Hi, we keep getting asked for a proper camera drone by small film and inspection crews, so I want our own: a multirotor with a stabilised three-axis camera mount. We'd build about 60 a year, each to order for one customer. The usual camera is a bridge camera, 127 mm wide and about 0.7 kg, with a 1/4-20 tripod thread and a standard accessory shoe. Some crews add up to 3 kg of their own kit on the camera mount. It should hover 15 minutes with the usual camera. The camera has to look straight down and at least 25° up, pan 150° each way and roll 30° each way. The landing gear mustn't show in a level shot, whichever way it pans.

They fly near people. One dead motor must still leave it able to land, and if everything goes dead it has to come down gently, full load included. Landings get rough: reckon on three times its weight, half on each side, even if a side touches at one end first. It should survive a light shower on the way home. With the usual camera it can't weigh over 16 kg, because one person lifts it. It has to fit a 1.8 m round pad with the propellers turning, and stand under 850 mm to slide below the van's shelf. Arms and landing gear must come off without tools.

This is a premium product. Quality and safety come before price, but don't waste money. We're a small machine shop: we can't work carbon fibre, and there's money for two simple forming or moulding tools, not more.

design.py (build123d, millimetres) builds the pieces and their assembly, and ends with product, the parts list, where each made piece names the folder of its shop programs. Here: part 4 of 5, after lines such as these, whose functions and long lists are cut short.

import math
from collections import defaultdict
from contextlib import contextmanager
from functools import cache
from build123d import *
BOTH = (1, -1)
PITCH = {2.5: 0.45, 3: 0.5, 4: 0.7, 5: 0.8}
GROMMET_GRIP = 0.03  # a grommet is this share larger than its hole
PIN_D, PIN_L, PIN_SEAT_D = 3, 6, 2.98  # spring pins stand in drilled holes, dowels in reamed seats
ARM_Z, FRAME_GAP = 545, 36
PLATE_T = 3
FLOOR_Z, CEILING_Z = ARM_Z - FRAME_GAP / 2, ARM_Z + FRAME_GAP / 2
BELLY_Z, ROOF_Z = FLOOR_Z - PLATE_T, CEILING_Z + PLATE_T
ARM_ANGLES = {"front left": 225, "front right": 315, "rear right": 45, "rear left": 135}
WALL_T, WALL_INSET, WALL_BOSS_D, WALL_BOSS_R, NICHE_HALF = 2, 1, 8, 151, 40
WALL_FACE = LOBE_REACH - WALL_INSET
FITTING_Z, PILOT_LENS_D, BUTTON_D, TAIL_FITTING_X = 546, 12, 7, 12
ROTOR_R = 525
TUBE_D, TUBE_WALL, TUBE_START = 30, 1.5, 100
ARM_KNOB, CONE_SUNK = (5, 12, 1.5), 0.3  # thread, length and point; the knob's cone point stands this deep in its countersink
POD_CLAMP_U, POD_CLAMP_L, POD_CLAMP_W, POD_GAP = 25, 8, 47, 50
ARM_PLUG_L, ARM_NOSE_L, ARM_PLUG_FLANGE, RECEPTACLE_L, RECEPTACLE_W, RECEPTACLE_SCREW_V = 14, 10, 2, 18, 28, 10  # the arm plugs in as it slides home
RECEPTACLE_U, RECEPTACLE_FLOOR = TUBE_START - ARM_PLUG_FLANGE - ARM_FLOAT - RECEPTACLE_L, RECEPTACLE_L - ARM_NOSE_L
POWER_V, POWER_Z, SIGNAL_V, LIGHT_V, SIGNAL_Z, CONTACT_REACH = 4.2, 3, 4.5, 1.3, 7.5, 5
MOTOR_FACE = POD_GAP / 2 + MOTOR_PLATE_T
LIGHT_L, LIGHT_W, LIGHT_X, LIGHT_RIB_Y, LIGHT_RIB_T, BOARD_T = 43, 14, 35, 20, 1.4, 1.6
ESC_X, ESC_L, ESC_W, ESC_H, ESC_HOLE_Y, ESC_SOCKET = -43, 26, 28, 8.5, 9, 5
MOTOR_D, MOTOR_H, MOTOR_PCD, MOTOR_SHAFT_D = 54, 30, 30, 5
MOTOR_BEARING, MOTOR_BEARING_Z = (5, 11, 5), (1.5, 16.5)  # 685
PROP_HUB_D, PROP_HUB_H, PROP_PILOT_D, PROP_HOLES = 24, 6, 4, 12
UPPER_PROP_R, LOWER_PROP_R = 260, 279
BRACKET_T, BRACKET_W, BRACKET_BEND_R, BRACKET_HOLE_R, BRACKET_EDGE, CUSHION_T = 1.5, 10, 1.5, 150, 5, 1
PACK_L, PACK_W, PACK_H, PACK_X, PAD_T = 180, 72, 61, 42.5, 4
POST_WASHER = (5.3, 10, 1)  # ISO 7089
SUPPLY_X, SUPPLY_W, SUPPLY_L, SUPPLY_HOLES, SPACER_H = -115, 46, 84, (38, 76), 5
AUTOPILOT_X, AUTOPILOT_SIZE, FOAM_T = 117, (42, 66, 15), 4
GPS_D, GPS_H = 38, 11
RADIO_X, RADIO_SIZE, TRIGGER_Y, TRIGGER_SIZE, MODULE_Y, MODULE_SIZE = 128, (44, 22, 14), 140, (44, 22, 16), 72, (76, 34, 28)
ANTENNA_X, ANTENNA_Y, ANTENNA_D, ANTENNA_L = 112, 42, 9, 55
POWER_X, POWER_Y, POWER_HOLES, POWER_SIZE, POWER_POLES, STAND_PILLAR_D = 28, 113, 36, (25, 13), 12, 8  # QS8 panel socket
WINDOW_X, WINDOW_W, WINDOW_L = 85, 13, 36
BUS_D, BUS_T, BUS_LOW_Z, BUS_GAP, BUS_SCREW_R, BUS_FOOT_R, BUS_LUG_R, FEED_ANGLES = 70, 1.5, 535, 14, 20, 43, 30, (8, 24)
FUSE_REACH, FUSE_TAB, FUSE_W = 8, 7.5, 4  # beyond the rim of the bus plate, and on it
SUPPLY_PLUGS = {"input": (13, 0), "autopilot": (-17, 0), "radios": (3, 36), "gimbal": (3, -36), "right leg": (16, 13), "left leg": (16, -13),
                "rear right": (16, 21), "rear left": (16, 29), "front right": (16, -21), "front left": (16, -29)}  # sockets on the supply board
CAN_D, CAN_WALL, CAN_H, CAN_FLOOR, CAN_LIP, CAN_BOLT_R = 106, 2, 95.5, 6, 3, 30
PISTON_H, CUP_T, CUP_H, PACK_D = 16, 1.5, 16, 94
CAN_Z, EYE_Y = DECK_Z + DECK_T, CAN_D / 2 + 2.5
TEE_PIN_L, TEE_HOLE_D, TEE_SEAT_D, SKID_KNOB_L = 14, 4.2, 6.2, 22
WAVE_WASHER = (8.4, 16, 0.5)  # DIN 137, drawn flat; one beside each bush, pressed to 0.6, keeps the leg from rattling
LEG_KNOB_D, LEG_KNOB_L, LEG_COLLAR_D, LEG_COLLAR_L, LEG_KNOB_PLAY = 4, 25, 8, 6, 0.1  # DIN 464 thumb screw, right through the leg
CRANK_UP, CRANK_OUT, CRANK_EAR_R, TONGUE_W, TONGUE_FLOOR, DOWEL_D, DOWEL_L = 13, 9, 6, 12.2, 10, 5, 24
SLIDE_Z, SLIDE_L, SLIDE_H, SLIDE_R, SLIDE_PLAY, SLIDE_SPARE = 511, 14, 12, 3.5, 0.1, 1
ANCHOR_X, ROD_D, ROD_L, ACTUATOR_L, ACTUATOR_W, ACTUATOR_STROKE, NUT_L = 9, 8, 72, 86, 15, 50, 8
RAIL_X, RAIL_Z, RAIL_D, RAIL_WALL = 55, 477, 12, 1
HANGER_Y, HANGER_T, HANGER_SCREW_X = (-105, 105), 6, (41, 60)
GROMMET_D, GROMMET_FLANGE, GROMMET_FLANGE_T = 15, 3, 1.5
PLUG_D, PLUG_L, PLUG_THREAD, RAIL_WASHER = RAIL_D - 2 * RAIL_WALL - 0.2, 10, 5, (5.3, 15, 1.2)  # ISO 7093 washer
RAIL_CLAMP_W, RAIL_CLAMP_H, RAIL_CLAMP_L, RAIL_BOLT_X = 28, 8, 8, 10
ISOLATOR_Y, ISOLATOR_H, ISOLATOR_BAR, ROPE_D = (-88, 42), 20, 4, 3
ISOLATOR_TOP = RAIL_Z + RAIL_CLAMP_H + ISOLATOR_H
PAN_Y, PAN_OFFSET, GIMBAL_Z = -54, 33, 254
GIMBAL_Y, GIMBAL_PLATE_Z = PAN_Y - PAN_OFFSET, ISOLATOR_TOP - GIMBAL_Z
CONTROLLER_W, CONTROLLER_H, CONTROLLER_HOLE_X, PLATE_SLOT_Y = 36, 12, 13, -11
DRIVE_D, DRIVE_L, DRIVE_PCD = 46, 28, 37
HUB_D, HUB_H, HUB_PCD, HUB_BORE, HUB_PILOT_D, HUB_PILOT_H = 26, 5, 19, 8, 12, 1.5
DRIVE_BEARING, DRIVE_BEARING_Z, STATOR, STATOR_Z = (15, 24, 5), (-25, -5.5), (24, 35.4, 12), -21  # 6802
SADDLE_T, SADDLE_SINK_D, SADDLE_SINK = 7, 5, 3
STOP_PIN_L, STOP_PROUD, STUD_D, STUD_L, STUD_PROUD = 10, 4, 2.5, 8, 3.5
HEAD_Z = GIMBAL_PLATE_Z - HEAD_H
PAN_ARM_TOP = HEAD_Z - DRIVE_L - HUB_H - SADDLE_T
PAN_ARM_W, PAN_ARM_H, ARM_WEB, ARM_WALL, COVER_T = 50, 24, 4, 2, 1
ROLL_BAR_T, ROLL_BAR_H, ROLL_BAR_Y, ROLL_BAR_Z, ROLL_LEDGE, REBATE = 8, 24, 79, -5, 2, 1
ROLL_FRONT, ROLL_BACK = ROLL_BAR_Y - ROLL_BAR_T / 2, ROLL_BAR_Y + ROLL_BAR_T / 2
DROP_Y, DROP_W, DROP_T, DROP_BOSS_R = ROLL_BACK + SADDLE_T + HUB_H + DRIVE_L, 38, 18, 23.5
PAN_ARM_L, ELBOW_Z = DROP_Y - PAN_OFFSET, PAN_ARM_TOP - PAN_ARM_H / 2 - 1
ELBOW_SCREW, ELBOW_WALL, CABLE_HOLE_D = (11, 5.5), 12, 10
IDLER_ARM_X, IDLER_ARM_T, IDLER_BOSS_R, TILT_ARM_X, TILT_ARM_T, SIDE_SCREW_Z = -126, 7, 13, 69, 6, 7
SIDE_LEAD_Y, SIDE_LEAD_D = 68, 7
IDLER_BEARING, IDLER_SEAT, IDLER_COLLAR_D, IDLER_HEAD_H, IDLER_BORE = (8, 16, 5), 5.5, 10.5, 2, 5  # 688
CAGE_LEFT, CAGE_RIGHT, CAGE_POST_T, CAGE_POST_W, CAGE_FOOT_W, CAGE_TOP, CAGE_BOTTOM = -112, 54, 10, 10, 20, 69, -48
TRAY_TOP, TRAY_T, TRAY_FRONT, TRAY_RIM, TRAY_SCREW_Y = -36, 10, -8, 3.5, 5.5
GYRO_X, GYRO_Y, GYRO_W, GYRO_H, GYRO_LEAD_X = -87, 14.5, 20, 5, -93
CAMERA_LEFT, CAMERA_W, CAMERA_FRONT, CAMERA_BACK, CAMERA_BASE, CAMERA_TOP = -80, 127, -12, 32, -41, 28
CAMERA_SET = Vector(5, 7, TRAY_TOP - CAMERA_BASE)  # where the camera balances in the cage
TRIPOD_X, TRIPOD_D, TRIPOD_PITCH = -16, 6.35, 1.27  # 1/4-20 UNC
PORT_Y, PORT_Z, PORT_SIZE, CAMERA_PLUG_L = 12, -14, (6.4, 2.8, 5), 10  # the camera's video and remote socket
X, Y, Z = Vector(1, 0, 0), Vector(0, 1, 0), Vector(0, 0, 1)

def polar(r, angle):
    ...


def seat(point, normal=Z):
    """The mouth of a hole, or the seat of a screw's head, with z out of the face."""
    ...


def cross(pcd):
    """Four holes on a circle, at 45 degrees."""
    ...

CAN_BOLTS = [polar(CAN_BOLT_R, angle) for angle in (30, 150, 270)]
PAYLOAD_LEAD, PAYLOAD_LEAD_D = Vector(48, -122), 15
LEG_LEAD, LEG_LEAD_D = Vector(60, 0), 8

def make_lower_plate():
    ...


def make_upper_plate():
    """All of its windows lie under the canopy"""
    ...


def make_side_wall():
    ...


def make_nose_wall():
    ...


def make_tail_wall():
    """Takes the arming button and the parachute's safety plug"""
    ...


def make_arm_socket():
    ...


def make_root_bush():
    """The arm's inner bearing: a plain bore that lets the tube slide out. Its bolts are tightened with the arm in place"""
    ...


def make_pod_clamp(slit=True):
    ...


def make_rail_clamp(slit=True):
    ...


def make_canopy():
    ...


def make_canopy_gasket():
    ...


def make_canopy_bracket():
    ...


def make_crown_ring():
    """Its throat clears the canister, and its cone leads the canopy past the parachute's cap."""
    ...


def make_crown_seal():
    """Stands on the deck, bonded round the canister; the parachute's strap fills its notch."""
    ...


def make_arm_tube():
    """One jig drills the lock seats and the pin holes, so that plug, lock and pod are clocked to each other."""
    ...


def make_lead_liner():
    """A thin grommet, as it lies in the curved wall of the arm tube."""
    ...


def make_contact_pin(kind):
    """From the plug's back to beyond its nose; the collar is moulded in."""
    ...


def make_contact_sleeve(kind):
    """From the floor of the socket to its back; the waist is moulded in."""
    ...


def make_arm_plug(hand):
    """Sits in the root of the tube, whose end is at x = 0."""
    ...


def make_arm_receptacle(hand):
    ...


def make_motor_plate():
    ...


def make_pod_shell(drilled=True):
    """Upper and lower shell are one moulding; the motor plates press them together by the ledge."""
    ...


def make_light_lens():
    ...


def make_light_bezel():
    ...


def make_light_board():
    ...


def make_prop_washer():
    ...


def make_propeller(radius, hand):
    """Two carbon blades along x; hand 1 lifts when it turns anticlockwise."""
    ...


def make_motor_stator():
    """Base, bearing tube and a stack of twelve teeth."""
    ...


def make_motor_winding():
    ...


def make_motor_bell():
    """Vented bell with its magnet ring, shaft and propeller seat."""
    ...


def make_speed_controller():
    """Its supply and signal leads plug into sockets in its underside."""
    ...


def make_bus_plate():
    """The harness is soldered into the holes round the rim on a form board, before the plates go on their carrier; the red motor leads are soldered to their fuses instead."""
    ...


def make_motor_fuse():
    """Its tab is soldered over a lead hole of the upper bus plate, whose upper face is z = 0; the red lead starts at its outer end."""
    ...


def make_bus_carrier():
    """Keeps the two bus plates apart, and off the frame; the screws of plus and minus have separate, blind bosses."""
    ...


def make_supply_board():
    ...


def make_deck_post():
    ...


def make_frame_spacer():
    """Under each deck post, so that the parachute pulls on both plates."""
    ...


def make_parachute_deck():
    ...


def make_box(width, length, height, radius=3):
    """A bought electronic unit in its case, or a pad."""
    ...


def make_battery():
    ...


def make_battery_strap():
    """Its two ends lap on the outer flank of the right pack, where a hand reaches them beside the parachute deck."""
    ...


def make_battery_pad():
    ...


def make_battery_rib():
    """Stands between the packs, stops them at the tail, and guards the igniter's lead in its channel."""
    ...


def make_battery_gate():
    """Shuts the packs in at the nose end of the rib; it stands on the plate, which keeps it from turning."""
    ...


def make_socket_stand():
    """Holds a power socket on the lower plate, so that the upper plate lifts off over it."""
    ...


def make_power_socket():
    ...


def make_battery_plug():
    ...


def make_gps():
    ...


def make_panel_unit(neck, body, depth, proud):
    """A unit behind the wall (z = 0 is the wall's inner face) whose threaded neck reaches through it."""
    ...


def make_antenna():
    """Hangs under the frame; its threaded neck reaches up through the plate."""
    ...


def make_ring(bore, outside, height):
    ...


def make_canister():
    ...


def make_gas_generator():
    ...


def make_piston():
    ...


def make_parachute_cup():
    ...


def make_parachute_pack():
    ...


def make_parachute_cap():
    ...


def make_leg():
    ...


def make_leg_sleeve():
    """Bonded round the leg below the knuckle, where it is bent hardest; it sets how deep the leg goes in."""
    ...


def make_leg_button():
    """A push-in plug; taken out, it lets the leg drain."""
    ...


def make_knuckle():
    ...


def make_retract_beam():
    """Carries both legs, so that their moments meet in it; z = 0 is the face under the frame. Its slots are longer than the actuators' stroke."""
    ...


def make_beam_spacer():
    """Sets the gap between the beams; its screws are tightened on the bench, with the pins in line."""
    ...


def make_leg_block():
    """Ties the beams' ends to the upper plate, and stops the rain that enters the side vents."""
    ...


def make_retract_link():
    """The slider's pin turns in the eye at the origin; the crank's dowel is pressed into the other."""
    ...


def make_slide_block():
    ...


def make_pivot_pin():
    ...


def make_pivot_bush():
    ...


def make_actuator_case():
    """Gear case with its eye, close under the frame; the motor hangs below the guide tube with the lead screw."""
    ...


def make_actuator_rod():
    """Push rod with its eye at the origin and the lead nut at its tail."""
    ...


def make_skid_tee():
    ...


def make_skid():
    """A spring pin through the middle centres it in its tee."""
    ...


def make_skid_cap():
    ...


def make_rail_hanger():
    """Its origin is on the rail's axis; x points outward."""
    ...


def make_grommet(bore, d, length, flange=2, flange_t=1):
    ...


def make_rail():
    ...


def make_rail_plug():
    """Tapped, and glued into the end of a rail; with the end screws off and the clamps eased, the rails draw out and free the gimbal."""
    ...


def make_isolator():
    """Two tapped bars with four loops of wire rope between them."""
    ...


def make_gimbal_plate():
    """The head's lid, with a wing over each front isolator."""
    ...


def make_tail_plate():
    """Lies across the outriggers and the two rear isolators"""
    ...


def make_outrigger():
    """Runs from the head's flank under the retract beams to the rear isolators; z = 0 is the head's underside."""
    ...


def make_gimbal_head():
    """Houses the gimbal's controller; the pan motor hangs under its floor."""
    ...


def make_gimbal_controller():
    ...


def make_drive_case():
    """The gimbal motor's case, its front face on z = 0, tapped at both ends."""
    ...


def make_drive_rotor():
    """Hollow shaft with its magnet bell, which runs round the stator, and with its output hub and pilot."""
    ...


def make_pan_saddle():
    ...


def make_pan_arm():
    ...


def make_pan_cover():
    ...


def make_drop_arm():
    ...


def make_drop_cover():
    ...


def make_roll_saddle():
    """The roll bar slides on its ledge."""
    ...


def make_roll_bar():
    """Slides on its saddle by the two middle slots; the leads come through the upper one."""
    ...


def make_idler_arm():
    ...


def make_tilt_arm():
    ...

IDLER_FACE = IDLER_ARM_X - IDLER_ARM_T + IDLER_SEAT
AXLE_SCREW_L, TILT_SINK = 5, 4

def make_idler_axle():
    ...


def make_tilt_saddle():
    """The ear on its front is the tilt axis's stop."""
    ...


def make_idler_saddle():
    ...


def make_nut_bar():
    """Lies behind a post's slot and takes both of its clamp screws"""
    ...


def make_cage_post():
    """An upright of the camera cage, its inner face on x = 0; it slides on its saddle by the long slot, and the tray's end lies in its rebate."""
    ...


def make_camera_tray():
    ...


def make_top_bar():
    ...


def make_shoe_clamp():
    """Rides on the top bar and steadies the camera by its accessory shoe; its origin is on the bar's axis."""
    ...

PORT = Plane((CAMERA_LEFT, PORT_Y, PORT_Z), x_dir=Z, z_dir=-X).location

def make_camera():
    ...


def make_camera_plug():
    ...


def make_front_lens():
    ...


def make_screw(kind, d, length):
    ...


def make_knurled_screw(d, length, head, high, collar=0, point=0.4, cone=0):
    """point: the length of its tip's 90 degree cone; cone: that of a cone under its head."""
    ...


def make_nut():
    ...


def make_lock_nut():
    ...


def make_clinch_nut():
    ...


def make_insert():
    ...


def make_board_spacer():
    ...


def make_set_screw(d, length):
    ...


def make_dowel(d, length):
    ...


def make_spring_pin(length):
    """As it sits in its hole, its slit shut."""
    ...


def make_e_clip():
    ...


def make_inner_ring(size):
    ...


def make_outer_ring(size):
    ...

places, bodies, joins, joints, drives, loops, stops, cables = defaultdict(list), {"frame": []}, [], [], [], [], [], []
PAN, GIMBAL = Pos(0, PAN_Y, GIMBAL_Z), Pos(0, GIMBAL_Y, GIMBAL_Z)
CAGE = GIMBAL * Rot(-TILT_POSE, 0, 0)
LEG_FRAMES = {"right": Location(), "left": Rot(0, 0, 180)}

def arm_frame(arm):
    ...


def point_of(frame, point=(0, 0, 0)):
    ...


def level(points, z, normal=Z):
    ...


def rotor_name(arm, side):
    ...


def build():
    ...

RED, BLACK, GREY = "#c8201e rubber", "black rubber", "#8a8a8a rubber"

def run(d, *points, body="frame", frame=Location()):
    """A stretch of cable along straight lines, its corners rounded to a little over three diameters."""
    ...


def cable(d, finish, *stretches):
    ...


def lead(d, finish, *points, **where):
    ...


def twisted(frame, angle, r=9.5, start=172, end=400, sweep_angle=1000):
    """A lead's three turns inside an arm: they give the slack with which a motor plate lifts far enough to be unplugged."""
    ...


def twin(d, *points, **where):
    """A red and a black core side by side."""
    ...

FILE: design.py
def from_supply(plug, y, z):
    """Up from a socket of the supply board, and down through the window beside it to height z."""
    x0, y0 = SUPPLY_PLUGS[plug]
    top, over = ROOF_Z + SPACER_H + BOARD_T, ROOF_Z + 32
    return [(SUPPLY_X + x0, y0, top), (SUPPLY_X + x0, y0, over), (2 - WINDOW_X, y, over), (2 - WINDOW_X, y, z)]


def from_autopilot(y, z):
    """Out of the autopilot's inner face, and down through the window beside it to height z."""
    port = ROOF_Z + FOAM_T + AUTOPILOT_SIZE[2] / 2
    return [(AUTOPILOT_X - AUTOPILOT_SIZE[0] / 2, y, port), (WINDOW_X, y, port), (WINDOW_X, y, z)]


def wire_arms():
    plus_z, minus_z, over = BUS_LOW_Z + 1.5 * BUS_T + BUS_GAP - ARM_Z, BUS_LOW_Z + BUS_T / 2 - ARM_Z, CEILING_Z - 5
    esc, under, plug = ROTOR_R + ESC_X, POD_GAP / 2 - ESC_H, TUBE_START + ARM_PLUG_L
    for k, arm in enumerate(ARM_ANGLES):
        frame, fore = arm_frame(arm), 1 if "rear" in arm else -1
        to_receptacle = lambda v: [point_of(frame, p) for p in ((60, v, over - ARM_Z), (RECEPTACLE_U - 10, v, SIGNAL_Z), (RECEPTACLE_U, v, SIGNAL_Z))]
        from_plug = lambda v, on: [(plug, v, SIGNAL_Z), (plug + 8, v, SIGNAL_Z), (plug + 30, on, 0)]
        for side, core in zip(BOTH, (RED, BLACK)):
            rim, height = polar(BUS_D / 2, side * 8), side * POWER_Z
            for finish, z, v in ((RED, plus_z, side * POWER_V), (BLACK, minus_z, -side * POWER_V)):  # the lower controller is turned over, and its poles with it
                lead(4, finish, rim + X * (FUSE_REACH if finish == RED else 0) + Z * z, rim + X * 12 + Z * z, (RECEPTACLE_U - 8, v, height), (RECEPTACLE_U, v, height), frame=frame)
                cable(4, finish, run(4, (plug, v, height), (plug + 15, v, height), frame=frame), twisted(frame, side * (90 - math.copysign(45, v))),
                      run(4, (esc - 40, v, height), (esc + 2, v, height), (esc + 2, v, side * (under + ESC_SOCKET)), frame=frame))
            y = fore * (8 + 2 * side + 4 * (k % 2))
            lead(1.6, GREY, *from_autopilot(y, over), (45 if "right" in arm else -20, y, over), *to_receptacle(side * SIGNAL_V))
            cable(1.6, GREY, run(1.6, *from_plug(side * SIGNAL_V, side * 9), frame=frame), twisted(frame, 90 - side * 90),
                  run(1.6, (esc - 55, side * 9, 0), (esc - 30, 0, side * 8), (esc - 2, 0, side * 8), (esc - 2, 0, side * (under + ESC_SOCKET)), frame=frame))
            for v in (-2.6, 0, 2.6):
                z = side * (under + 3.5)
                lead(2.4, BLACK, (esc + ESC_L / 2, v, z), (ROTOR_R - 6.5, v, z), (ROTOR_R - 6.5, v, side * MOTOR_FACE), frame=frame)
            y = fore * (11 + 3 * ("left" in arm))
            lights = [Vector(p) + (X + Y) * side * 0.6 for p in (*from_supply(arm, y, over), (-45 if "left" in arm else 20, y, over))]
            lead(1.2, core, *lights, *to_receptacle(side * LIGHT_V))
            lead(1.2, core, *from_plug(side * LIGHT_V, side * LIGHT_V), (ROTOR_R + LIGHT_X, side * LIGHT_V, 0), frame=frame)


def wire_centre():
    plus_z, minus_z, over, low = BUS_LOW_Z + 1.5 * BUS_T + BUS_GAP, BUS_LOW_Z + BUS_T / 2, CEILING_Z - 5, FLOOR_Z + 8
    heavy, tab_z, floor = 6.5, ROOF_Z + 48, FLOOR_Z + 10
    module_front, module_back, port = MODULE_Y - MODULE_SIZE[1] / 2, MODULE_Y + MODULE_SIZE[1] / 2, FLOOR_Z + MODULE_SIZE[2] - 3
    to_module = lambda x: [(x, module_front - 15, over - 1), (x, module_front, port)]
    for side in BOTH:
        for finish, pole, angle, z in ((RED, -1, FEED_ANGLES[0], plus_z), (BLACK, 1, FEED_ANGLES[1], minus_z)):
            tab, x = (side * centre + pole * POWER_POLES / 2 for centre in (PACK_X, POWER_X))  # plus is on the same side of both packs, plugs and sockets
            rim = polar(BUS_D / 2, 90 - side * angle)
            lead(heavy, finish, (tab, PACK_L / 2, tab_z), (x, POWER_Y, tab_z), (x, POWER_Y, ROOF_Z + 22))
            lead(heavy, finish, (x, POWER_Y, ROOF_Z - 7), (x, POWER_Y, floor), (x, module_back, floor))
            lead(heavy, finish, (rim.X, module_front, z), rim + Z * z)
        name, x = "right" if side > 0 else "left", side * LEG_LEAD.X
        to_actuator = [(x, 0, over), (x, 0, SLIDE_Z + ACTUATOR_W / 2)]
        for finish, y in ((RED, 0.8), (BLACK, -0.8)):
            lead(1.4, finish, *[Vector(p) + (X + Y) * y for p in (*from_supply(f"{name} leg", side * 6, over), *to_actuator)])
        lead(1.4, GREY, *[Vector(p) - Y for p in from_autopilot(side * 2, over)], *[Vector(p) + X - Y for p in to_actuator])  # three cores, from the limit switches
        x = side * ANTENNA_X
        lead(1.4, BLACK, (x, RADIO_SIZE[1] / 2, floor), (x, ANTENNA_Y, floor), (x, ANTENNA_Y, FLOOR_Z + 3))
    for finish, k in ((RED, 1.3), (BLACK, -1.3)):
        lead(2.4, finish, *[Vector(p) + Y * 2 * k for p in from_supply("input", 0, over - 1)], *to_module(-32 - k))
    radio, fitting = RADIO_X - RADIO_SIZE[0] / 2, WALL_FACE - WALL_T - 14
    trigger_front, trigger_back = TRIGGER_Y - TRIGGER_SIZE[1] / 2, TRIGGER_Y + TRIGGER_SIZE[1] / 2
    twin(1.6, *from_supply("autopilot", 3, over), *from_autopilot(3, over)[::-1])
    lead(2, GREY, *[Vector(p) - Y * 4.5 for p in (*from_supply("autopilot", 3, over), *from_autopilot(3, over)[::-1])])  # four cores, to the H-bridges
    twin(1.2, *from_supply("radios", 8, low), (-radio, 8, low))
    twin(1.2, *from_autopilot(0, low), (radio, 0, low))
    lead(1.6, GREY, *from_autopilot(-8, low), (radio, -8, low))  # three cores: commands and telemetry
    from_pilot = [(0, -fitting, FITTING_Z), (0, -70, FITTING_Z), (-70, -8, FITTING_Z), (-85, -8, low), (-radio, -8, low)]
    twin(1.2, *from_pilot)
    lead(1.6, GREY, *[Vector(p) + Z * 3 for p in from_pilot])  # coaxial: the pilot's video
    twin(1.4, *from_autopilot(11, over), *to_module(29))  # the autopilot's second supply
    lead(1.6, GREY, *from_autopilot(13, over), *to_module(33))  # current, voltage and the state of the switch
    # The power module's enable loop runs through the control radio's kill contact, the parachute's trigger and the stop button.
    twin(1.2, (radio, 7, low), (radio - 14, 7, low), (70, 12, over), *to_module(25))
    twin(1.2, (-3, module_back, low), (-3, trigger_front, low))
    twin(1.2, (-3, module_back, FITTING_Z), (-3, trigger_front, FITTING_Z), (-TAIL_FITTING_X, 148, FITTING_Z), (-TAIL_FITTING_X, fitting, FITTING_Z))
    twin(1.2, *from_autopilot(15, over), (0, MODULE_Y, over), (0, module_back + 8, over), (0, POWER_Y, low), (0, trigger_front, low))
    twin(1.2, (TAIL_FITTING_X, fitting, FITTING_Z + 3), (TAIL_FITTING_X, trigger_back - 6, FITTING_Z + 3), (TAIL_FITTING_X, trigger_back - 6, FLOOR_Z + TRIGGER_SIZE[2]))
    twin(1.2, (0, 0, CAN_Z), (0, 0, over), (3, module_back + 8, over), (3, POWER_Y, low), (3, trigger_front, low))
    top = ROOF_Z + FOAM_T + AUTOPILOT_SIZE[2]
    end = AUTOPILOT_SIZE[1] / 2
    from_receiver = [(AUTOPILOT_X, y, top + z) for y, z in ((GPS_D / 2, 6), (end + 8, 6), (end + 8, -7), (end, -7))]
    twin(1.2, *from_receiver)
    lead(1.6, GREY, *[Vector(p) - X * 2 for p in from_receiver])  # four cores: position and compass
    r, groove = CAN_D / 2, CAN_Z + CAN_H - 3  # the parachute's flat strap, from the pack to the deck's eye
    lead(1, BLACK, (0, PACK_D / 2 - 2, groove), (0, r + 3.6, groove), (0, r + 3.6, groove - 20), (0, r + 0.9, groove - 40), (0, r + 0.9, CAN_Z))


def wire_gimbal():
    slot_y, over, top, low = PAN_Y + PLATE_SLOT_Y, BELLY_Z - 7, ISOLATOR_TOP, FLOOR_Z + 8
    video = [(RADIO_SIZE[0] / 2 - RADIO_X, -3, low), (-85, -3, low), (-68, -16, ARM_Z)]
    for d, finish, start, beside, x in ((3, RED, from_supply("gimbal", -8, ARM_Z), (0, -3.2), 12), (3, BLACK, from_supply("gimbal", -4.5, ARM_Z), (0, 0.2), 7),
                                        (1.6, GREY, from_autopilot(-4, ARM_Z), (0, 3), 2), (2, GREY, video, (2.8, 2), -2)):
        hole = PAYLOAD_LEAD + Vector(beside)  # a slack loop lets the isolators work
        lead(d, finish, *start, (0, -70, ARM_Z), hole + Z * ARM_Z, hole + Z * 489, (28, hole.Y, 489), (28, hole.Y, over), (x, slot_y, over), (x, slot_y, top))
    start, spine = GIMBAL_PLATE_Z - CONTROLLER_H, DROP_Y + (ARM_WEB + DROP_T) / 2
    on = lambda body: {"body": body, "frame": {"frame": PAN, "tilt": CAGE}.get(body, GIMBAL)}
    lead(2, BLACK, (6.3, 0, start), (6.3, 0, HEAD_Z), **on("frame"))

    def down_to_roll(d, x, y, z):
        """Four leads lie two by two in the hollow shafts."""
        return (run(d, (x, y, start), (x, y, HEAD_Z), **on("frame")),
                run(d, (x, PAN_OFFSET + y, PAN_ARM_TOP + SADDLE_T), (x, PAN_OFFSET + y, ELBOW_Z + y), (x, spine + y, ELBOW_Z + y), (x, spine + y, z), (x, DROP_Y, z), **on("pan")))

    def along_bar(d, x, z, *points):
        return run(d, (x, ROLL_BACK + SADDLE_T, z), (x, SIDE_LEAD_Y, z), (math.copysign(40, x), SIDE_LEAD_Y, ROLL_BAR_Z + z), *points, **on("roll"))

    cable(2, BLACK, *down_to_roll(2, 1.2, -1.2, 6.3))
    face, rim = TILT_ARM_X + TILT_ARM_T + 9, Vector(0, SIDE_LEAD_Y, ROLL_BAR_Z).normalized() * DRIVE_D / 2
    cable(2, BLACK, *down_to_roll(2, 1.2, 1, -1), along_bar(2, 1.2, -1, (face, SIDE_LEAD_Y, ROLL_BAR_Z - 1), rim + X * face))
    loop, plug = IDLER_FACE - IDLER_BEARING[2] - 10, point_of(Pos(CAMERA_SET) * PORT, Z * CAMERA_PLUG_L)
    to_gyro = [(CAGE_LEFT + 10, 10, -22), (GYRO_LEAD_X, GYRO_Y, TRAY_TOP + 7), (GYRO_LEAD_X, GYRO_Y, TRAY_TOP - TRAY_T + GYRO_H + 2)]
    for d, z, ending in ((1.5, -1.2, to_gyro), (2.2, 0.8, [plug - X * 8, plug])):  # the gyro's lead, and the camera's video and remote lead
        cable(d, BLACK, *down_to_roll(d, -1.2, -z, z), along_bar(d, -1.2, z, (loop, SIDE_LEAD_Y, ROLL_BAR_Z + z), (loop, 0, z), (IDLER_FACE, 0, z)),
              run(d, (CAGE_LEFT - 2, 0, z), (CAGE_LEFT + 7, 0, z), *ending, **on("tilt")))


# ---------------------------------------------------------------- what is made and what is bought
CARBON, WHITE, ANODISED, BRIGHT, DARK = "#1d1d1f plastic", "#f6f6f2 paint", "#18181a anodised", "aluminium", "#202022 plastic"
ALUMINIUM, STRONG_ALUMINIUM, LAMINATE = "aluminium 6061-T6", "aluminium 7075-T6", "phenolic laminate"
MOTOR = "brushless outrunner motor 54 x 30, 260 rpm/V, 22.2 V 800 W 36 A"  # 5,000 rpm and 40 to 49 N with these propellers
GIMBAL_MOTOR = "hollow-shaft gimbal motor 46 x 28 with magnetic encoder, 22.2 V, 0.3 N m at 1 A and 0.6 N m at 2.2 A"
ACTUATOR = "linear actuator 12 V 12 W, 350 N, 50 mm stroke, self-locking lead screw that holds 800 N, limit switches with signal outputs"
PARACHUTE = "ballistic parachute unit for 20 kg, gas-driven piston"
CAMERA = "bridge camera with zoom lens"
POWER_MODULE = "power module 22.2 V: solid-state main switch 300 A with pre-charge and enable loop, current and voltage sensor, 5 V outlet, outlet with 15 A fuse"
ARM_PLUG = "coded blind-mate plug for 30 mm tube, 4 poles of 60 A and 4 signal poles"
ARM_RECEPTACLE = "coded blind-mate socket, 4 poles of 60 A and 4 signal poles"


def made(name, material, finish, **more):
    return {name: {"folder": name.lower().replace(" ", "_"), "material": material, "finish": finish, **more}}


def bought(name, what, finish, material=None, grams=None, threads=None, **more):
    given = {"bought": what, "finish": finish, "material": material, "grams": grams, "threads": threads, **more}
    return {name: {key: value for key, value in given.items() if value is not None}}


def thread(d, seats, length, male=False, pitch=None):
    return [{"male": male, "d": d, "pitch": pitch or PITCH[d], "from": list(s.position), "to": list(point_of(s, Z * -length))} for s in seats]


def pair(way, z, normal=Z):
    return level([way, -way], z, normal)


if __name__ == "__main__":
    build()
    wire_arms()
    wire_centre()
    wire_gimbal()
    assembly = Compound(children=[
        *[place * make_lower_plate() for place in places["Lower plate"]],  # Lower plate
        *[place * make_upper_plate() for place in places["Upper plate"]],  # Upper plate
        *[place * make_arm_socket() for place in places["Arm socket"]],  # Arm socket
        *[place * make_root_bush() for place in places["Root bush"]],  # Root bush
        *[place * make_side_wall() for place in places["Side wall"]],  # Side wall
        *[place * make_nose_wall() for place in places["Nose wall"]],  # Nose wall
        *[place * make_tail_wall() for place in places["Tail wall"]],  # Tail wall
        *[place * make_canopy() for place in places["Canopy"]],  # Canopy
        *[place * make_canopy_bracket() for place in places["Canopy bracket"]],  # Canopy bracket
        *[place * make_canopy_gasket() for place in places["Canopy gasket"]],  # Canopy gasket
        *[place * make_crown_ring() for place in places["Crown ring"]],  # Crown ring
        *[place * make_crown_seal() for place in places["Crown seal"]],  # Crown seal
        *[place * make_arm_tube() for place in places["Arm tube"]],  # Arm tube
        *[place * make_pod_clamp() for place in places["Pod clamp"]],  # Pod clamp
        *[place * make_motor_plate() for place in places["Motor plate"]],  # Motor plate
        *[place * make_pod_shell() for place in places["Pod shell"]],  # Pod shell
        *[place * make_light_bezel() for place in places["Light bezel"]],  # Light bezel
        *[place * make_light_lens() for place in places["Light lens"]],  # Light lens
        *[place * make_light_board() for place in places["Light board"]],  # Light board
        *[place * make_prop_washer() for place in places["Propeller washer"]],  # Propeller washer
        *[place * make_bus_plate() for place in places["Bus plate"]],  # Bus plate
        *[place * make_bus_carrier() for place in places["Bus carrier"]],  # Bus carrier
        *[place * make_supply_board() for place in places["Supply board"]],  # Supply board
        *[place * make_deck_post() for place in places["Deck post"]],  # Deck post
        *[place * make_frame_spacer() for place in places["Frame spacer"]],  # Frame spacer
        *[place * make_parachute_deck() for place in places["Parachute deck"]],  # Parachute deck
        *[place * make_battery_pad() for place in places["Battery pad"]],  # Battery pad
        *[place * make_battery_rib() for place in places["Battery rib"]],  # Battery rib
        *[place * make_battery_gate() for place in places["Battery gate"]],  # Battery gate
        *[place * make_socket_stand() for place in places["Socket stand"]],  # Socket stand
        *[place * make_retract_beam() for place in places["Retract beam"]],  # Retract beam
        *[place * make_beam_spacer() for place in places["Beam spacer"]],  # Beam spacer
        *[place * make_leg_block() for place in places["Leg block"]],  # Leg block
        *[place * make_retract_link() for place in places["Retract link"]],  # Retract link
        *[place * make_slide_block() for place in places["Slide block"]],  # Slide block
        *[place * make_knuckle() for place in places["Knuckle"]],  # Knuckle
        *[place * make_pivot_pin() for place in places["Pivot pin"]],  # Pivot pin
        *[place * make_pivot_bush() for place in places["Pivot bush"]],  # Pivot bush
        *[place * make_leg() for place in places["Leg"]],  # Leg
        *[place * make_leg_sleeve() for place in places["Leg sleeve"]],  # Leg sleeve
        *[place * make_skid_tee() for place in places["Skid tee"]],  # Skid tee
        *[place * make_skid() for place in places["Skid"]],  # Skid
        *[place * make_rail_hanger() for place in places["Rail hanger"]],  # Rail hanger
        *[place * make_rail() for place in places["Rail"]],  # Rail
        *[place * make_rail_plug() for place in places["Rail plug"]],  # Rail plug
        *[place * make_rail_clamp() for place in places["Rail clamp"]],  # Rail clamp
        *[place * make_gimbal_plate() for place in places["Gimbal plate"]],  # Gimbal plate
        *[place * make_gimbal_head() for place in places["Gimbal head"]],  # Gimbal head
        *[place * make_outrigger() for place in places["Outrigger"]],  # Outrigger
        *[place * make_tail_plate() for place in places["Tail plate"]],  # Tail plate
        *[place * make_pan_saddle() for place in places["Pan saddle"]],  # Pan saddle
        *[place * make_pan_arm() for place in places["Pan arm"]],  # Pan arm
        *[place * make_pan_cover() for place in places["Pan cover"]],  # Pan cover
        *[place * make_drop_arm() for place in places["Drop arm"]],  # Drop arm
        *[place * make_drop_cover() for place in places["Drop cover"]],  # Drop cover
        *[place * make_roll_saddle() for place in places["Roll saddle"]],  # Roll saddle
        *[place * make_roll_bar() for place in places["Roll bar"]],  # Roll bar
        *[place * make_tilt_arm() for place in places["Tilt arm"]],  # Tilt arm
        *[place * make_idler_arm() for place in places["Idler arm"]],  # Idler arm
        *[place * make_idler_axle() for place in places["Idler axle"]],  # Idler axle
        *[place * make_tilt_saddle() for place in places["Tilt saddle"]],  # Tilt saddle
        *[place * make_idler_saddle() for place in places["Idler saddle"]],  # Idler saddle
        *[place * make_cage_post() for place in places["Cage post"]],  # Cage post
        *[place * make_nut_bar() for place in places["Nut bar"]],  # Nut bar
        *[place * make_camera_tray() for place in places["Camera tray"]],  # Camera tray
        *[place * make_top_bar() for place in places["Top bar"]],  # Top bar
        *[place * make_shoe_clamp() for place in places["Shoe clamp"]],  # Shoe clamp
        *[place * make_motor_stator() for place in places["Motor stator"]],  # Motor stator
        *[place * make_motor_winding() for place in places["Motor winding"]],  # Motor winding
        *[place * make_motor_bell() for place in places["Motor bell"]],  # Motor bell
        *[place * make_outer_ring(MOTOR_BEARING) for place in places["Motor bearing outer ring"]],  # Motor bearing outer ring
        *[place * make_inner_ring(MOTOR_BEARING) for place in places["Motor bearing inner ring"]],  # Motor bearing inner ring
        *[place * make_propeller(UPPER_PROP_R, 1) for place in places["Upper propeller CCW"]],  # Upper propeller CCW
        *[place * make_propeller(UPPER_PROP_R, -1) for place in places["Upper propeller CW"]],  # Upper propeller CW
        *[place * make_propeller(LOWER_PROP_R, 1) for place in places["Lower propeller CCW"]],  # Lower propeller CCW
        *[place * make_propeller(LOWER_PROP_R, -1) for place in places["Lower propeller CW"]],  # Lower propeller CW
        *[place * make_speed_controller() for place in places["Speed controller"]],  # Speed controller
        *[place * make_battery() for place in places["Battery"]],  # Battery
        *[place * make_battery_strap() for place in places["Battery strap"]],  # Battery strap
        *[place * make_power_socket() for place in places["Power socket"]],  # Power socket
        *[place * make_battery_plug() for place in places["Battery plug"]],  # Battery plug
        *[place * make_arm_plug(1) for place in places["Arm plug CCW"]],  # Arm plug CCW
        *[place * make_arm_plug(-1) for place in places["Arm plug CW"]],  # Arm plug CW
        *[place * make_arm_receptacle(1) for place in places["Arm receptacle CCW"]],  # Arm receptacle CCW
        *[place * make_arm_receptacle(-1) for place in places["Arm receptacle CW"]],  # Arm receptacle CW
        *[place * make_contact_pin("Power") for place in places["Power pin"]],  # Power pin
        *[place * make_contact_pin("Signal") for place in places["Signal pin"]],  # Signal pin
        *[place * make_contact_sleeve("Power") for place in places["Power sleeve"]],  # Power sleeve
        *[place * make_contact_sleeve("Signal") for place in places["Signal sleeve"]],  # Signal sleeve
        *[place * make_box(*MODULE_SIZE) for place in places["Power module"]],  # Power module
        *[place * make_motor_fuse() for place in places["Motor fuse"]],  # Motor fuse
        *[place * make_box(*AUTOPILOT_SIZE) for place in places["Autopilot"]],  # Autopilot
        *[place * make_box(*AUTOPILOT_SIZE[:2], FOAM_T) for place in places["Autopilot foam"]],  # Autopilot foam
        *[place * make_gps() for place in places["Satellite receiver"]],  # Satellite receiver
        *[place * make_box(*RADIO_SIZE) for place in places["Control radio"]],  # Control radio
        *[place * make_box(*RADIO_SIZE) for place in places["Video transmitter"]],  # Video transmitter
        *[place * make_antenna() for place in places["Antenna"]],  # Antenna
        *[place * make_panel_unit(PILOT_LENS_D, 20, 14, 4) for place in places["Pilot camera"]],  # Pilot camera
        *[place * make_ring(PILOT_LENS_D, PILOT_LENS_D + 2.6, 2) for place in places["Lens ring"]],  # Lens ring
        *[place * make_panel_unit(BUTTON_D, 11, 14, 6) for place in places["Arming button"]],  # Arming button
        *[place * make_panel_unit(BUTTON_D, 11, 14, 9) for place in places["Safety plug"]],  # Safety plug
        *[place * make_ring(BUTTON_D, BUTTON_D + 4, 2) for place in places["Panel nut"]],  # Panel nut
        *[place * make_box(*TRIGGER_SIZE) for place in places["Parachute trigger"]],  # Parachute trigger
        *[place * make_canister() for place in places["Parachute canister"]],  # Parachute canister
        *[place * make_gas_generator() for place in places["Gas generator"]],  # Gas generator
        *[place * make_piston() for place in places["Parachute piston"]],  # Parachute piston
        *[place * make_parachute_cup() for place in places["Parachute cup"]],  # Parachute cup
        *[place * make_parachute_pack() for place in places["Parachute pack"]],  # Parachute pack
        *[place * make_parachute_cap() for place in places["Parachute cap"]],  # Parachute cap
        *[place * make_actuator_case() for place in places["Actuator case"]],  # Actuator case
        *[place * make_actuator_rod() for place in places["Actuator rod"]],  # Actuator rod
        *[place * make_skid_cap() for place in places["Skid cap"]],  # Skid cap
        *[place * make_leg_button() for place in places["Leg button"]],  # Leg button
        *[place * make_grommet(RAIL_D * (1 - GROMMET_GRIP), GROMMET_D, HANGER_T, GROMMET_FLANGE, GROMMET_FLANGE_T) for place in places["Rail grommet"]],  # Rail grommet
        *[place * make_ring(HUB_BORE, HUB_PILOT_D * (1 + GROMMET_GRIP), SADDLE_T - HUB_PILOT_H) for place in places["Hub liner"]],  # Hub liner
        *[place * make_grommet(HUB_BORE, CABLE_HOLE_D, ELBOW_WALL + ARM_WEB) for place in places["Elbow grommet"]],  # Elbow grommet
        *[place * make_grommet(IDLER_BORE, SIDE_LEAD_D, IDLER_ARM_T) for place in places["Lead grommet"]],  # Lead grommet
        *[place * make_grommet(PAYLOAD_LEAD_D - 3, PAYLOAD_LEAD_D, PLATE_T) for place in places["Payload grommet"]],  # Payload grommet
        *[place * make_grommet(LEG_LEAD_D - 3, LEG_LEAD_D, PLATE_T) for place in places["Leg grommet"]],  # Leg grommet
        *[place * make_lead_liner() for place in places["Lead liner"]],  # Lead liner
        *[place * make_ring(3.2, 9, CUSHION_T) for place in places["Canopy cushion"]],  # Canopy cushion
        *[place * make_isolator() for place in places["Isolator"]],  # Isolator
        *[place * make_drive_case() for place in places["Gimbal motor case"]],  # Gimbal motor case
        *[place * make_drive_rotor() for place in places["Gimbal motor rotor"]],  # Gimbal motor rotor
        *[place * make_ring(*STATOR) for place in places["Gimbal motor stator"]],  # Gimbal motor stator
        *[place * make_ring(HUB_BORE + 1, DRIVE_BEARING[1] - 2, 1) for place in places["Gimbal encoder"]],  # Gimbal encoder

        *[place * make_outer_ring(DRIVE_BEARING) for place in places["Gimbal bearing outer ring"]],  # Gimbal bearing outer ring
        *[place * make_inner_ring(DRIVE_BEARING) for place in places["Gimbal bearing inner ring"]],  # Gimbal bearing inner ring
        *[place * make_outer_ring(IDLER_BEARING) for place in places["Idler bearing outer ring"]],  # Idler bearing outer ring
        *[place * make_inner_ring(IDLER_BEARING) for place in places["Idler bearing inner ring"]],  # Idler bearing inner ring
        *[place * make_gimbal_controller() for place in places["Gimbal controller"]],  # Gimbal controller
        *[place * make_box(GYRO_W, GYRO_W, GYRO_H) for place in places["Gyro"]],  # Gyro
        *[place * make_camera() for place in places["Camera"]],  # Camera
        *[place * make_front_lens() for place in places["Camera lens"]],  # Camera lens
        *[place * make_camera_plug() for place in places["Camera plug"]],  # Camera plug
        *[place * make_knurled_screw(TRIPOD_D, 15, 10, 13) for place in places["Camera screw"]],  # Camera screw
        *[place * make_knurled_screw(*ARM_KNOB[:2], 16, 8, 4, ARM_KNOB[2]) for place in places["Arm lock knob"]],  # Arm lock knob
        *[place * make_knurled_screw(LEG_KNOB_D, LEG_KNOB_L, 16, 3.5, LEG_COLLAR_L) for place in places["Leg knob"]],  # Leg knob
        *[place * make_knurled_screw(4, SKID_KNOB_L, 11, 4, cone=2) for place in places["Skid knob"]],  # Skid knob
        *[place * make_knurled_screw(4, 14, 16, 3.5) for place in places["Gate knob"]],  # Gate knob
        *[place * make_dowel(DOWEL_D, DOWEL_L) for place in places["Crank dowel"]],  # Crank dowel
        *[place * make_dowel(PIN_D, STOP_PIN_L) for place in places["Stop pin"]],  # Stop pin
        *[place * make_set_screw(STUD_D, STUD_L) for place in places["Stop stud"]],  # Stop stud
        *[place * make_spring_pin(PIN_L) for place in places["Spring pin 3x6"]],  # Spring pin 3x6
        *[place * make_spring_pin(TEE_PIN_L) for place in places["Spring pin 3x14"]],  # Spring pin 3x14
        *[place * make_insert() for place in places["Insert M4x8"]],  # Insert M4x8
        *[place * make_ring(*WAVE_WASHER) for place in places["Wave washer"]],  # Wave washer
        *[place * make_ring(*RAIL_WASHER) for place in places["Rail washer"]],  # Rail washer
        *[place * make_ring(*POST_WASHER) for place in places["Washer M5"]],  # Washer M5
        *[place * make_clinch_nut() for place in places["Clinch nut M3"]],  # Clinch nut M3
        *[place * make_e_clip() for place in places["Pivot clip"]],  # Pivot clip
        *[place * make_set_screw(3, AXLE_SCREW_L) for place in places["Set screw M3x5"]],  # Set screw M3x5
        *[place * make_board_spacer() for place in places["Board spacer"]],  # Board spacer
        *[place * make_lock_nut() for place in places["Lock nut M3"]],  # Lock nut M3
        *[place * make_nut() for place in places["Bright nut M4"]],  # Bright nut M4
        *[place * make_screw("Button", 3, 5) for place in places["Bright button screw M3x5"]],  # Bright button screw M3x5
        *[place * make_screw("Button", 3, 6) for place in places["Bright button screw M3x6"]],  # Bright button screw M3x6
        *[place * make_screw("Button", 3, 10) for place in places["Bright button screw M3x10"]],  # Bright button screw M3x10
        *[place * make_screw("Button", 3, 12) for place in places["Bright button screw M3x12"]],  # Bright button screw M3x12
        *[place * make_screw("Button", 5, 10) for place in places["Bright button screw M5x10"]],  # Bright button screw M5x10
        *[place * make_screw("Cap", 3, 35) for place in places["Bright cap screw M3x35"]],  # Bright cap screw M3x35
        *[place * make_screw("Cap", 3, 40) for place in places["Bright cap screw M3x40"]],  # Bright cap screw M3x40
        *[place * make_screw("Tapping", 2.2, 6.5) for place in places["Bright tapping screw 2.2x6.5"]],  # Bright tapping screw 2.2x6.5
        *[place * make_screw("Button", 2.5, 5) for place in places["Button screw M2.5x5"]],  # Button screw M2.5x5
        *[place * make_screw("Button", 2.5, 6) for place in places["Button screw M2.5x6"]],  # Button screw M2.5x6
        *[place * make_screw("Button", 2.5, 10) for place in places["Button screw M2.5x10"]],  # Button screw M2.5x10
        *[place * make_screw("Button", 3, 6) for place in places["Button screw M3x6"]],  # Button screw M3x6
        *[place * make_screw("Button", 3, 8) for place in places["Button screw M3x8"]],  # Button screw M3x8
        *[place * make_screw("Button", 3, 10) for place in places["Button screw M3x10"]],  # Button screw M3x10
        *[place * make_screw("Button", 3, 14) for place in places["Button screw M3x14"]],  # Button screw M3x14
        *[place * make_screw("Button", 3, 16) for place in places["Button screw M3x16"]],  # Button screw M3x16
        *[place * make_screw("Button", 4, 8) for place in places["Button screw M4x8"]],  # Button screw M4x8
        *[place * make_screw("Button", 4, 10) for place in places["Button screw M4x10"]],  # Button screw M4x10
        *[place * make_screw("Button", 4, 14) for place in places["Button screw M4x14"]],  # Button screw M4x14
        *[place * make_screw("Button", 5, 16) for place in places["Button screw M5x16"]],  # Button screw M5x16
        *[place * make_screw("Cap", 2.5, 8) for place in places["Cap screw M2.5x8"]],  # Cap screw M2.5x8
        *[place * make_screw("Cap", 2.5, 16) for place in places["Cap screw M2.5x16"]],  # Cap screw M2.5x16
        *[place * make_screw("Cap", 3, 10) for place in places["Cap screw M3x10"]],  # Cap screw M3x10
        *[place * make_screw("Cap", 3, 20) for place in places["Cap screw M3x20"]],  # Cap screw M3x20
        *[place * make_screw("Cap", 3, 50) for place in places["Cap screw M3x50"]],  # Cap screw M3x50
        *[place * make_screw("Cap", 3, 60) for place in places["Cap screw M3x60"]],  # Cap screw M3x60
        *[place * make_screw("Cap", 5, 55) for place in places["Cap screw M5x55"]],  # Cap screw M5x55
        *[place * make_screw("Tapping", 2.2, 6.5) for place in places["Tapping screw 2.2x6.5"]],  # Tapping screw 2.2x6.5
        *[place * make_screw("Tapping", 2.9, 9.5) for place in places["Tapping screw 2.9x9.5"]],  # Tapping screw 2.9x9.5
    ])

    rotors = [rotor_name(arm, side) for arm in ARM_ANGLES for side in BOTH]
    spinning = lambda turns, **more: {**{rotor: 360 * turns for rotor in rotors}, **more}
    legs = lambda angle: {f"{side} leg": angle for side in LEG_FRAMES}
    receptacle_threads = thread(3, [Pos(X * 4) * s for s in pair(Y * RECEPTACLE_SCREW_V, -FRAME_GAP / 2, -Z)], 7)
    product = {
        "name": "Coaxial X8 camera multirotor with retracts, gimbal and parachute",
        "yearly": 60,
        "pieces": {
            **made("Lower plate", LAMINATE, CARBON),
            **made("Upper plate", LAMINATE, CARBON),
            **made("Arm socket", ALUMINIUM, BRIGHT),
            **made("Root bush", ALUMINIUM, ANODISED),
            **made("Side wall", "PA12", DARK),
            **made("Nose wall", "PA12", DARK),
            **made("Tail wall", "PA12", DARK),
            **made("Canopy", "ASA", "#f6f6f2 plastic"),
            **made("Canopy bracket", "aluminium 5052-H32", BRIGHT),
            **made("Canopy gasket", "foam", "black foam"),
            **made("Crown ring", "PA12", DARK),
            **made("Crown seal", "foam", "#e8e8e4 foam"),
            **made("Arm tube", ALUMINIUM, ANODISED),
            **made("Pod clamp", ALUMINIUM, ANODISED),
            **made("Motor plate", ALUMINIUM, ANODISED),
            **made("Pod shell", "ASA", "#f6f6f2 plastic"),
            **made("Light bezel", "PA12", WHITE),
            **made("Light lens", "resin", "#dcd6c0 plastic"),
            **made("Light board", "FR4", "white plastic"),
            **made("Propeller washer", ALUMINIUM, BRIGHT),
            **made("Bus plate", "copper", "tin"),
            **made("Bus carrier", "PA12", DARK),
            **made("Supply board", "FR4", "green plastic"),
            **made("Deck post", ALUMINIUM, BRIGHT),
            **made("Frame spacer", ALUMINIUM, BRIGHT),
            **made("Parachute deck", STRONG_ALUMINIUM, ANODISED),
            **made("Battery pad", "foam", "black foam"),
            **made("Battery rib", "PA12", DARK),
            **made("Battery gate", "PA12", DARK),
            **made("Socket stand", "PA12", DARK),
            **made("Retract beam", ALUMINIUM, ANODISED),
            **made("Beam spacer", ALUMINIUM, BRIGHT),
            **made("Leg block", ALUMINIUM, ANODISED),
            **made("Retract link", ALUMINIUM, ANODISED),
            **made("Slide block", "acetal (POM)", DARK),
            **made("Knuckle", ALUMINIUM, BRIGHT),
            **made("Pivot pin", "stainless steel 303", "stainless steel"),
            **made("Pivot bush", "phosphor bronze", "bronze"),
            **made("Leg", STRONG_ALUMINIUM, ANODISED),
            **made("Leg sleeve", ALUMINIUM, ANODISED),
            **made("Skid tee", ALUMINIUM, BRIGHT),
            **made("Skid", STRONG_ALUMINIUM, ANODISED),
            **made("Rail hanger", ALUMINIUM, ANODISED),
            **made("Rail", ALUMINIUM, ANODISED),
            **made("Rail plug", ALUMINIUM, BRIGHT),
            **made("Rail clamp", ALUMINIUM, ANODISED),
            **made("Gimbal plate", LAMINATE, CARBON),
            **made("Gimbal head", ALUMINIUM, ANODISED),
            **made("Outrigger", ALUMINIUM, ANODISED),
            **made("Tail plate", LAMINATE, CARBON),
            **made("Pan saddle", ALUMINIUM, ANODISED),
            **made("Pan arm", ALUMINIUM, ANODISED),
            **made("Pan cover", "aluminium 5052-H32", ANODISED),
            **made("Drop arm", ALUMINIUM, ANODISED),
            **made("Drop cover", "aluminium 5052-H32", ANODISED),
            **made("Roll saddle", ALUMINIUM, ANODISED),
            **made("Roll bar", ALUMINIUM, ANODISED),
            **made("Tilt arm", ALUMINIUM, ANODISED),
            **made("Idler arm", ALUMINIUM, ANODISED),
            **made("Idler axle", "stainless steel 303", "stainless steel"),
            **made("Tilt saddle", ALUMINIUM, ANODISED),
            **made("Idler saddle", ALUMINIUM, ANODISED),
            **made("Cage post", ALUMINIUM, ANODISED),
            **made("Nut bar", "stainless steel 304", "stainless steel"),
            **made("Camera tray", ALUMINIUM, ANODISED),
            **made("Top bar", ALUMINIUM, ANODISED),
            **made("Shoe clamp", ALUMINIUM, ANODISED),
            **bought("Motor stator", MOTOR, ANODISED, "steel", 85, thread(3, level(cross(MOTOR_PCD), 0, -Z), 6)),
            **bought("Motor winding", MOTOR, "copper", "copper", 45),
            **bought("Motor bell", MOTOR, "#101012 paint", "steel", 66, thread(3, pair(Y * PROP_HOLES / 2, MOTOR_H), 7)),
            **bought("Motor bearing outer ring", MOTOR, "steel", "steel", 1.2),
            **bought("Motor bearing inner ring", MOTOR, "steel", "steel", 0.6),
            **bought("Upper propeller CCW", "carbon propeller 20.5 x 6.5 inch, CCW", "#262422 plastic", "carbon fibre", 44),
            **bought("Upper propeller CW", "carbon propeller 20.5 x 6.5 inch, CW", "#262422 plastic", "carbon fibre", 44),
            **bought("Lower propeller CCW", "carbon propeller 22 x 6.6 inch, CCW", "#262422 plastic", "carbon fibre", 54),
            **bought("Lower propeller CW", "carbon propeller 22 x 6.6 inch, CW", "#262422 plastic", "carbon fibre", 54),
            **bought("Speed controller", "brushless speed controller 22.2 V 50 A in a heat-sink case, with bullet and signal sockets", "#2a4f8f paint", "aluminium", 22,
                     thread(2.5, pair(Y * ESC_HOLE_Y, 0), 5)),
            **bought("Battery", "lithium polymer pack 22.2 V 16 Ah 15 C with 150 A fuse, protection board and thermistor", "#3a3d44 plastic", "lithium polymer", 1950),
            **bought("Battery strap", "hook-and-loop strap 16 x 500", "#b3201c fabric", "fabric", 10, flexible=True),
            **bought("Power socket", "QS8 panel socket, 150 A", DARK, "PA6", 24),
            **bought("Battery plug", "QS8 anti-spark plug, 150 A", DARK, "PA6", 22),
            **bought("Arm plug CCW", ARM_PLUG, DARK, "PA6", 8),
            **bought("Arm plug CW", ARM_PLUG, DARK, "PA6", 8),
            **bought("Arm receptacle CCW", ARM_RECEPTACLE, DARK, "PA6", 14, receptacle_threads),
            **bought("Arm receptacle CW", ARM_RECEPTACLE, DARK, "PA6", 14, receptacle_threads),
            **bought("Power pin", ARM_PLUG, "brass", "brass", 2.5),
            **bought("Signal pin", ARM_PLUG, "brass", "brass", 0.2),
            **bought("Power sleeve", ARM_RECEPTACLE, "brass", "brass", 0.8),
            **bought("Signal sleeve", ARM_RECEPTACLE, "brass", "brass", 0.1),
            **bought("Power module", POWER_MODULE, "#9a9da2 paint", "aluminium", 130),
            **bought("Motor fuse", "solder-in fuse 50 A, 32 V DC", "tin", "copper", 1),
            **bought("Autopilot", "autopilot with inertial unit and barometer, 5 V 2.5 W", "#d9662a plastic", "ABS", 48),
            **bought("Autopilot foam", "self-adhesive damping foam pad", "#777777 foam", "foam", 3),
            **bought("Satellite receiver", "satellite receiver with compass, 5 V 0.5 W", DARK, "ABS", 26),
            **bought("Control radio", "control and telemetry radio with a kill contact, 5 V 1.5 W", DARK, "ABS", 28),
            **bought("Video transmitter", "video transmitter with two inputs, 5 V 3 W", "#9a9da2 paint", "aluminium", 30),
            **bought("Antenna", "stub antenna with bulkhead neck M7x0.75", BLACK, "ABS", 9, thread(BUTTON_D, [seat(Z * (PLATE_T + 3))], PLATE_T + 3, True, 0.75)),
            **bought("Pilot camera", "pilot camera with M12 lens, 5 V 0.5 W", "#08080a plastic", "ABS", 12, thread(PILOT_LENS_D, [seat(Z * (WALL_T + 2.5))], WALL_T + 2.5, True, 0.5)),
            **bought("Lens ring", "lens lock ring M12x0.5", "chrome", "aluminium", 0.4, thread(PILOT_LENS_D, [seat(Z * 2)], 2, pitch=0.5)),
            **bought("Arming button", "latching arming and stop push button with lamp", "#c8201e plastic", "PA6", 4, thread(BUTTON_D, [seat(Z * (WALL_T + 2.5))], WALL_T + 2.5, True, 0.75)),
            **bought("Safety plug", "parachute safety socket with shorting plug", "#c8201e plastic", "PA6", 5, thread(BUTTON_D, [seat(Z * (WALL_T + 2.5))], WALL_T + 2.5, True, 0.75)),
            **bought("Panel nut", "knurled panel nut M7x0.75", "chrome", "brass", 1, thread(BUTTON_D, [seat(Z * 2)], 2, pitch=0.75)),
            **bought("Parachute trigger", "parachute trigger module with its own cell and a kill contact", DARK, "ABS", 32),
            **bought("Parachute canister", PARACHUTE, "#38383c plastic", "carbon fibre", 120, thread(4, level(CAN_BOLTS, 0, -Z), 5.5)),
            **bought("Gas generator", PARACHUTE, "steel", "steel", 14),
            **bought("Parachute piston", PARACHUTE, "#c8201e plastic", "PA6", 28),
            **bought("Parachute cup", PARACHUTE, "#e8801a plastic", "PA6", 16),
            **bought("Parachute pack", PARACHUTE, "#e9dfc4 fabric", "nylon", 310),
            **bought("Parachute cap", PARACHUTE, "#f2e41e plastic", "HDPE", 26),
            **bought("Actuator case", ACTUATOR, DARK, "aluminium", 95),
            **bought("Actuator rod", ACTUATOR, "stainless steel", "stainless steel", 22),
            **bought("Skid cap", "rubber end cap for 12 mm tube", BLACK, "rubber", 3),
            **bought("Leg button", "push-in rubber plug for 4 mm hole", BLACK, "rubber", 0.2),
            **bought("Rail grommet", "flanged rubber grommet for 12 mm tube and 15 mm hole, 6 long", BLACK, "rubber", 0.7),
            **bought("Hub liner", "rubber sleeve 8 x 12 x 5.5", BLACK, "rubber", 0.4),
            **bought("Elbow grommet", "flanged rubber grommet for 10 mm hole, 16 long", BLACK, "rubber", 0.6),
            **bought("Lead grommet", "flanged rubber grommet for 7 mm hole, 7 long", BLACK, "rubber", 0.2),
            **bought("Payload grommet", "flanged rubber grommet for 15 mm hole, 3 long", BLACK, "rubber", 0.4),
            **bought("Leg grommet", "flanged rubber grommet for 8 mm hole, 3 long", BLACK, "rubber", 0.2),
            **bought("Lead liner", "thin flanged rubber grommet for 16 mm hole", BLACK, "rubber", 0.2),
            **bought("Canopy cushion", "self-adhesive rubber washer 3.2 x 9 x 1", BLACK, "rubber", 0.1),
            **bought("Isolator", "wire-rope isolator 28 x 20, 3 mm rope, 100 N", "stainless steel", "stainless steel", 15,
                     thread(3, pair(X * RAIL_BOLT_X, 0, -Z) + pair(X * RAIL_BOLT_X, ISOLATOR_H), ISOLATOR_BAR)),
            **bought("Gimbal motor case", GIMBAL_MOTOR, ANODISED, "aluminium", 42, thread(2.5, level(cross(DRIVE_PCD), 0) + level(cross(DRIVE_PCD), -DRIVE_L, -Z), 6)),
            **bought("Gimbal motor rotor", GIMBAL_MOTOR, BRIGHT, "aluminium", 34, thread(2.5, level(cross(HUB_PCD), HUB_H), HUB_H - 0.3)),
            **bought("Gimbal motor stator", GIMBAL_MOTOR, "copper", "copper", 62),
            **bought("Gimbal encoder", GIMBAL_MOTOR, "green plastic", "FR4", 1),
            **bought("Gimbal bearing outer ring", GIMBAL_MOTOR, "steel", "steel", 4.5),
            **bought("Gimbal bearing inner ring", GIMBAL_MOTOR, "steel", "steel", 2.5),
            **bought("Idler bearing outer ring", "BEARING 688", "steel"),
            **bought("Idler bearing inner ring", "BEARING 688", "steel"),
            **bought("Gimbal controller", "three-axis gimbal controller 22.2 V, motor drivers 3 x 3 A, with camera remote and video port", "#2a4f8f paint", "aluminium", 28,
                     thread(2.5, pair(X * CONTROLLER_HOLE_X, 0), 5)),
            **bought("Gyro", "gyro and accelerometer module, 5 V", DARK, "ABS", 4),
            **bought("Camera", CAMERA, "#1a1a1c plastic", "ABS", 645, thread(TRIPOD_D, [seat((TRIPOD_X, 0, CAMERA_BASE), -Z)], 6.5, pitch=TRIPOD_PITCH)),
            **bought("Camera lens", CAMERA, "#16242e paint", "glass", 15),
            **bought("Camera plug", "video and remote plug for a micro-coaxial lead", DARK, "PA6", 2),
            **bought("Camera screw", "knurled camera screw 1/4-20 x 15", "blackened steel", "steel", 11, thread(TRIPOD_D, [Location()], 15, True, TRIPOD_PITCH)),
            **bought("Arm lock knob", "knurled thumb screw M5x12, high, cone point", "stainless steel", "stainless steel", 15, thread(ARM_KNOB[0], [Location()], ARM_KNOB[1] - ARM_KNOB[2], True)),
            **bought("Leg knob", "knurled thumb screw M4x25, high, DIN 464", "blackened steel", "steel", 10, thread(LEG_KNOB_D, [Location()], LEG_KNOB_L, True)),
            **bought("Skid knob", "knurled thumb screw M4x22 with a cone seat, red knob", "#d0202e paint", "steel", 3.5, thread(4, [Location()], SKID_KNOB_L, True)),
            **bought("Gate knob", "knurled thumb screw M4x14, flat, DIN 653", "blackened steel", "steel", 6.5, thread(4, [Location()], 14, True)),
            **bought("Crank dowel", "hardened stainless dowel pin 5 m6 x 24, ISO 8734", "stainless steel", "stainless steel", 3.7),
            **bought("Stop pin", "hardened stainless dowel pin 3 m6 x 10, ISO 8734", "stainless steel", "stainless steel", 0.55),
            **bought("Stop stud", "ISO4026 M2.5x8", "blackened steel"),
            **bought("Spring pin 3x6", "slotted spring pin 3 x 6, ISO 8752", "stainless steel", "stainless steel", 0.2),
            **bought("Spring pin 3x14", "slotted spring pin 3 x 14, ISO 8752", "stainless steel", "stainless steel", 0.5),
            **bought("Insert M4x8", "INSERT M4x8", "brass"),
            **bought("Wave washer", "DIN137 M8", "stainless steel"),
            **bought("Rail washer", "large washer 5.3 x 15 x 1.2, ISO 7093", "blackened steel", "steel", 1.5),
            **bought("Washer M5", "ISO7089 M5", "blackened steel"),
            **bought("Clinch nut M3", "CLINCH M3", "zinc steel"),
            **bought("Pivot clip", "DIN6799 6", "stainless steel"),
            **bought("Set screw M3x5", "ISO4026 M3x5", "stainless steel"),
            **bought("Board spacer", "nylon spacer 3.2 x 5", "white plastic", "PA6", 0.1),
            **bought("Lock nut M3", "ISO10511 M3", "blackened steel"),
            **bought("Bright nut M4", "ISO4032 M4", "stainless steel"),
            **bought("Bright button screw M3x5", "ISO7380 M3x5", "stainless steel"),
            **bought("Bright button screw M3x6", "ISO7380 M3x6", "stainless steel"),
            **bought("Bright button screw M3x10", "ISO7380 M3x10", "stainless steel"),
            **bought("Bright button screw M3x12", "ISO7380 M3x12", "stainless steel"),
            **bought("Bright button screw M5x10", "ISO7380 M5x10", "stainless steel"),
            **bought("Bright cap screw M3x35", "ISO4762 M3x35", "stainless steel"),
            **bought("Bright cap screw M3x40", "ISO4762 M3x40", "stainless steel"),
            **bought("Bright tapping screw 2.2x6.5", "TAPPING 2.2x6.5", "stainless steel"),
            **bought("Button screw M2.5x5", "ISO7380 M2.5x5", "blackened steel"),
            **bought("Button screw M2.5x6", "ISO7380 M2.5x6", "blackened steel"),
            **bought("Button screw M2.5x10", "ISO7380 M2.5x10", "blackened steel"),
            **bought("Button screw M3x6", "ISO7380 M3x6", "blackened steel"),
            **bought("Button screw M3x8", "ISO7380 M3x8", "blackened steel"),
            **bought("Button screw M3x10", "ISO7380 M3x10", "blackened steel"),
            **bought("Button screw M3x14", "ISO7380 M3x14", "blackened steel"),
            **bought("Button screw M3x16", "ISO7380 M3x16", "blackened steel"),
            **bought("Button screw M4x8", "ISO7380 M4x8", "blackened steel"),
            **bought("Button screw M4x10", "ISO7380 M4x10", "blackened steel"),
            **bought("Button screw M4x14", "ISO7380 M4x14", "blackened steel"),
            **bought("Button screw M5x16", "ISO7380 M5x16", "blackened steel"),
            **bought("Cap screw M2.5x8", "ISO4762 M2.5x8", "blackened steel"),
            **bought("Cap screw M2.5x16", "ISO4762 M2.5x16", "blackened steel"),
            **bought("Cap screw M3x10", "ISO4762 M3x10", "blackened steel"),
            **bought("Cap screw M3x20", "ISO4762 M3x20", "blackened steel"),
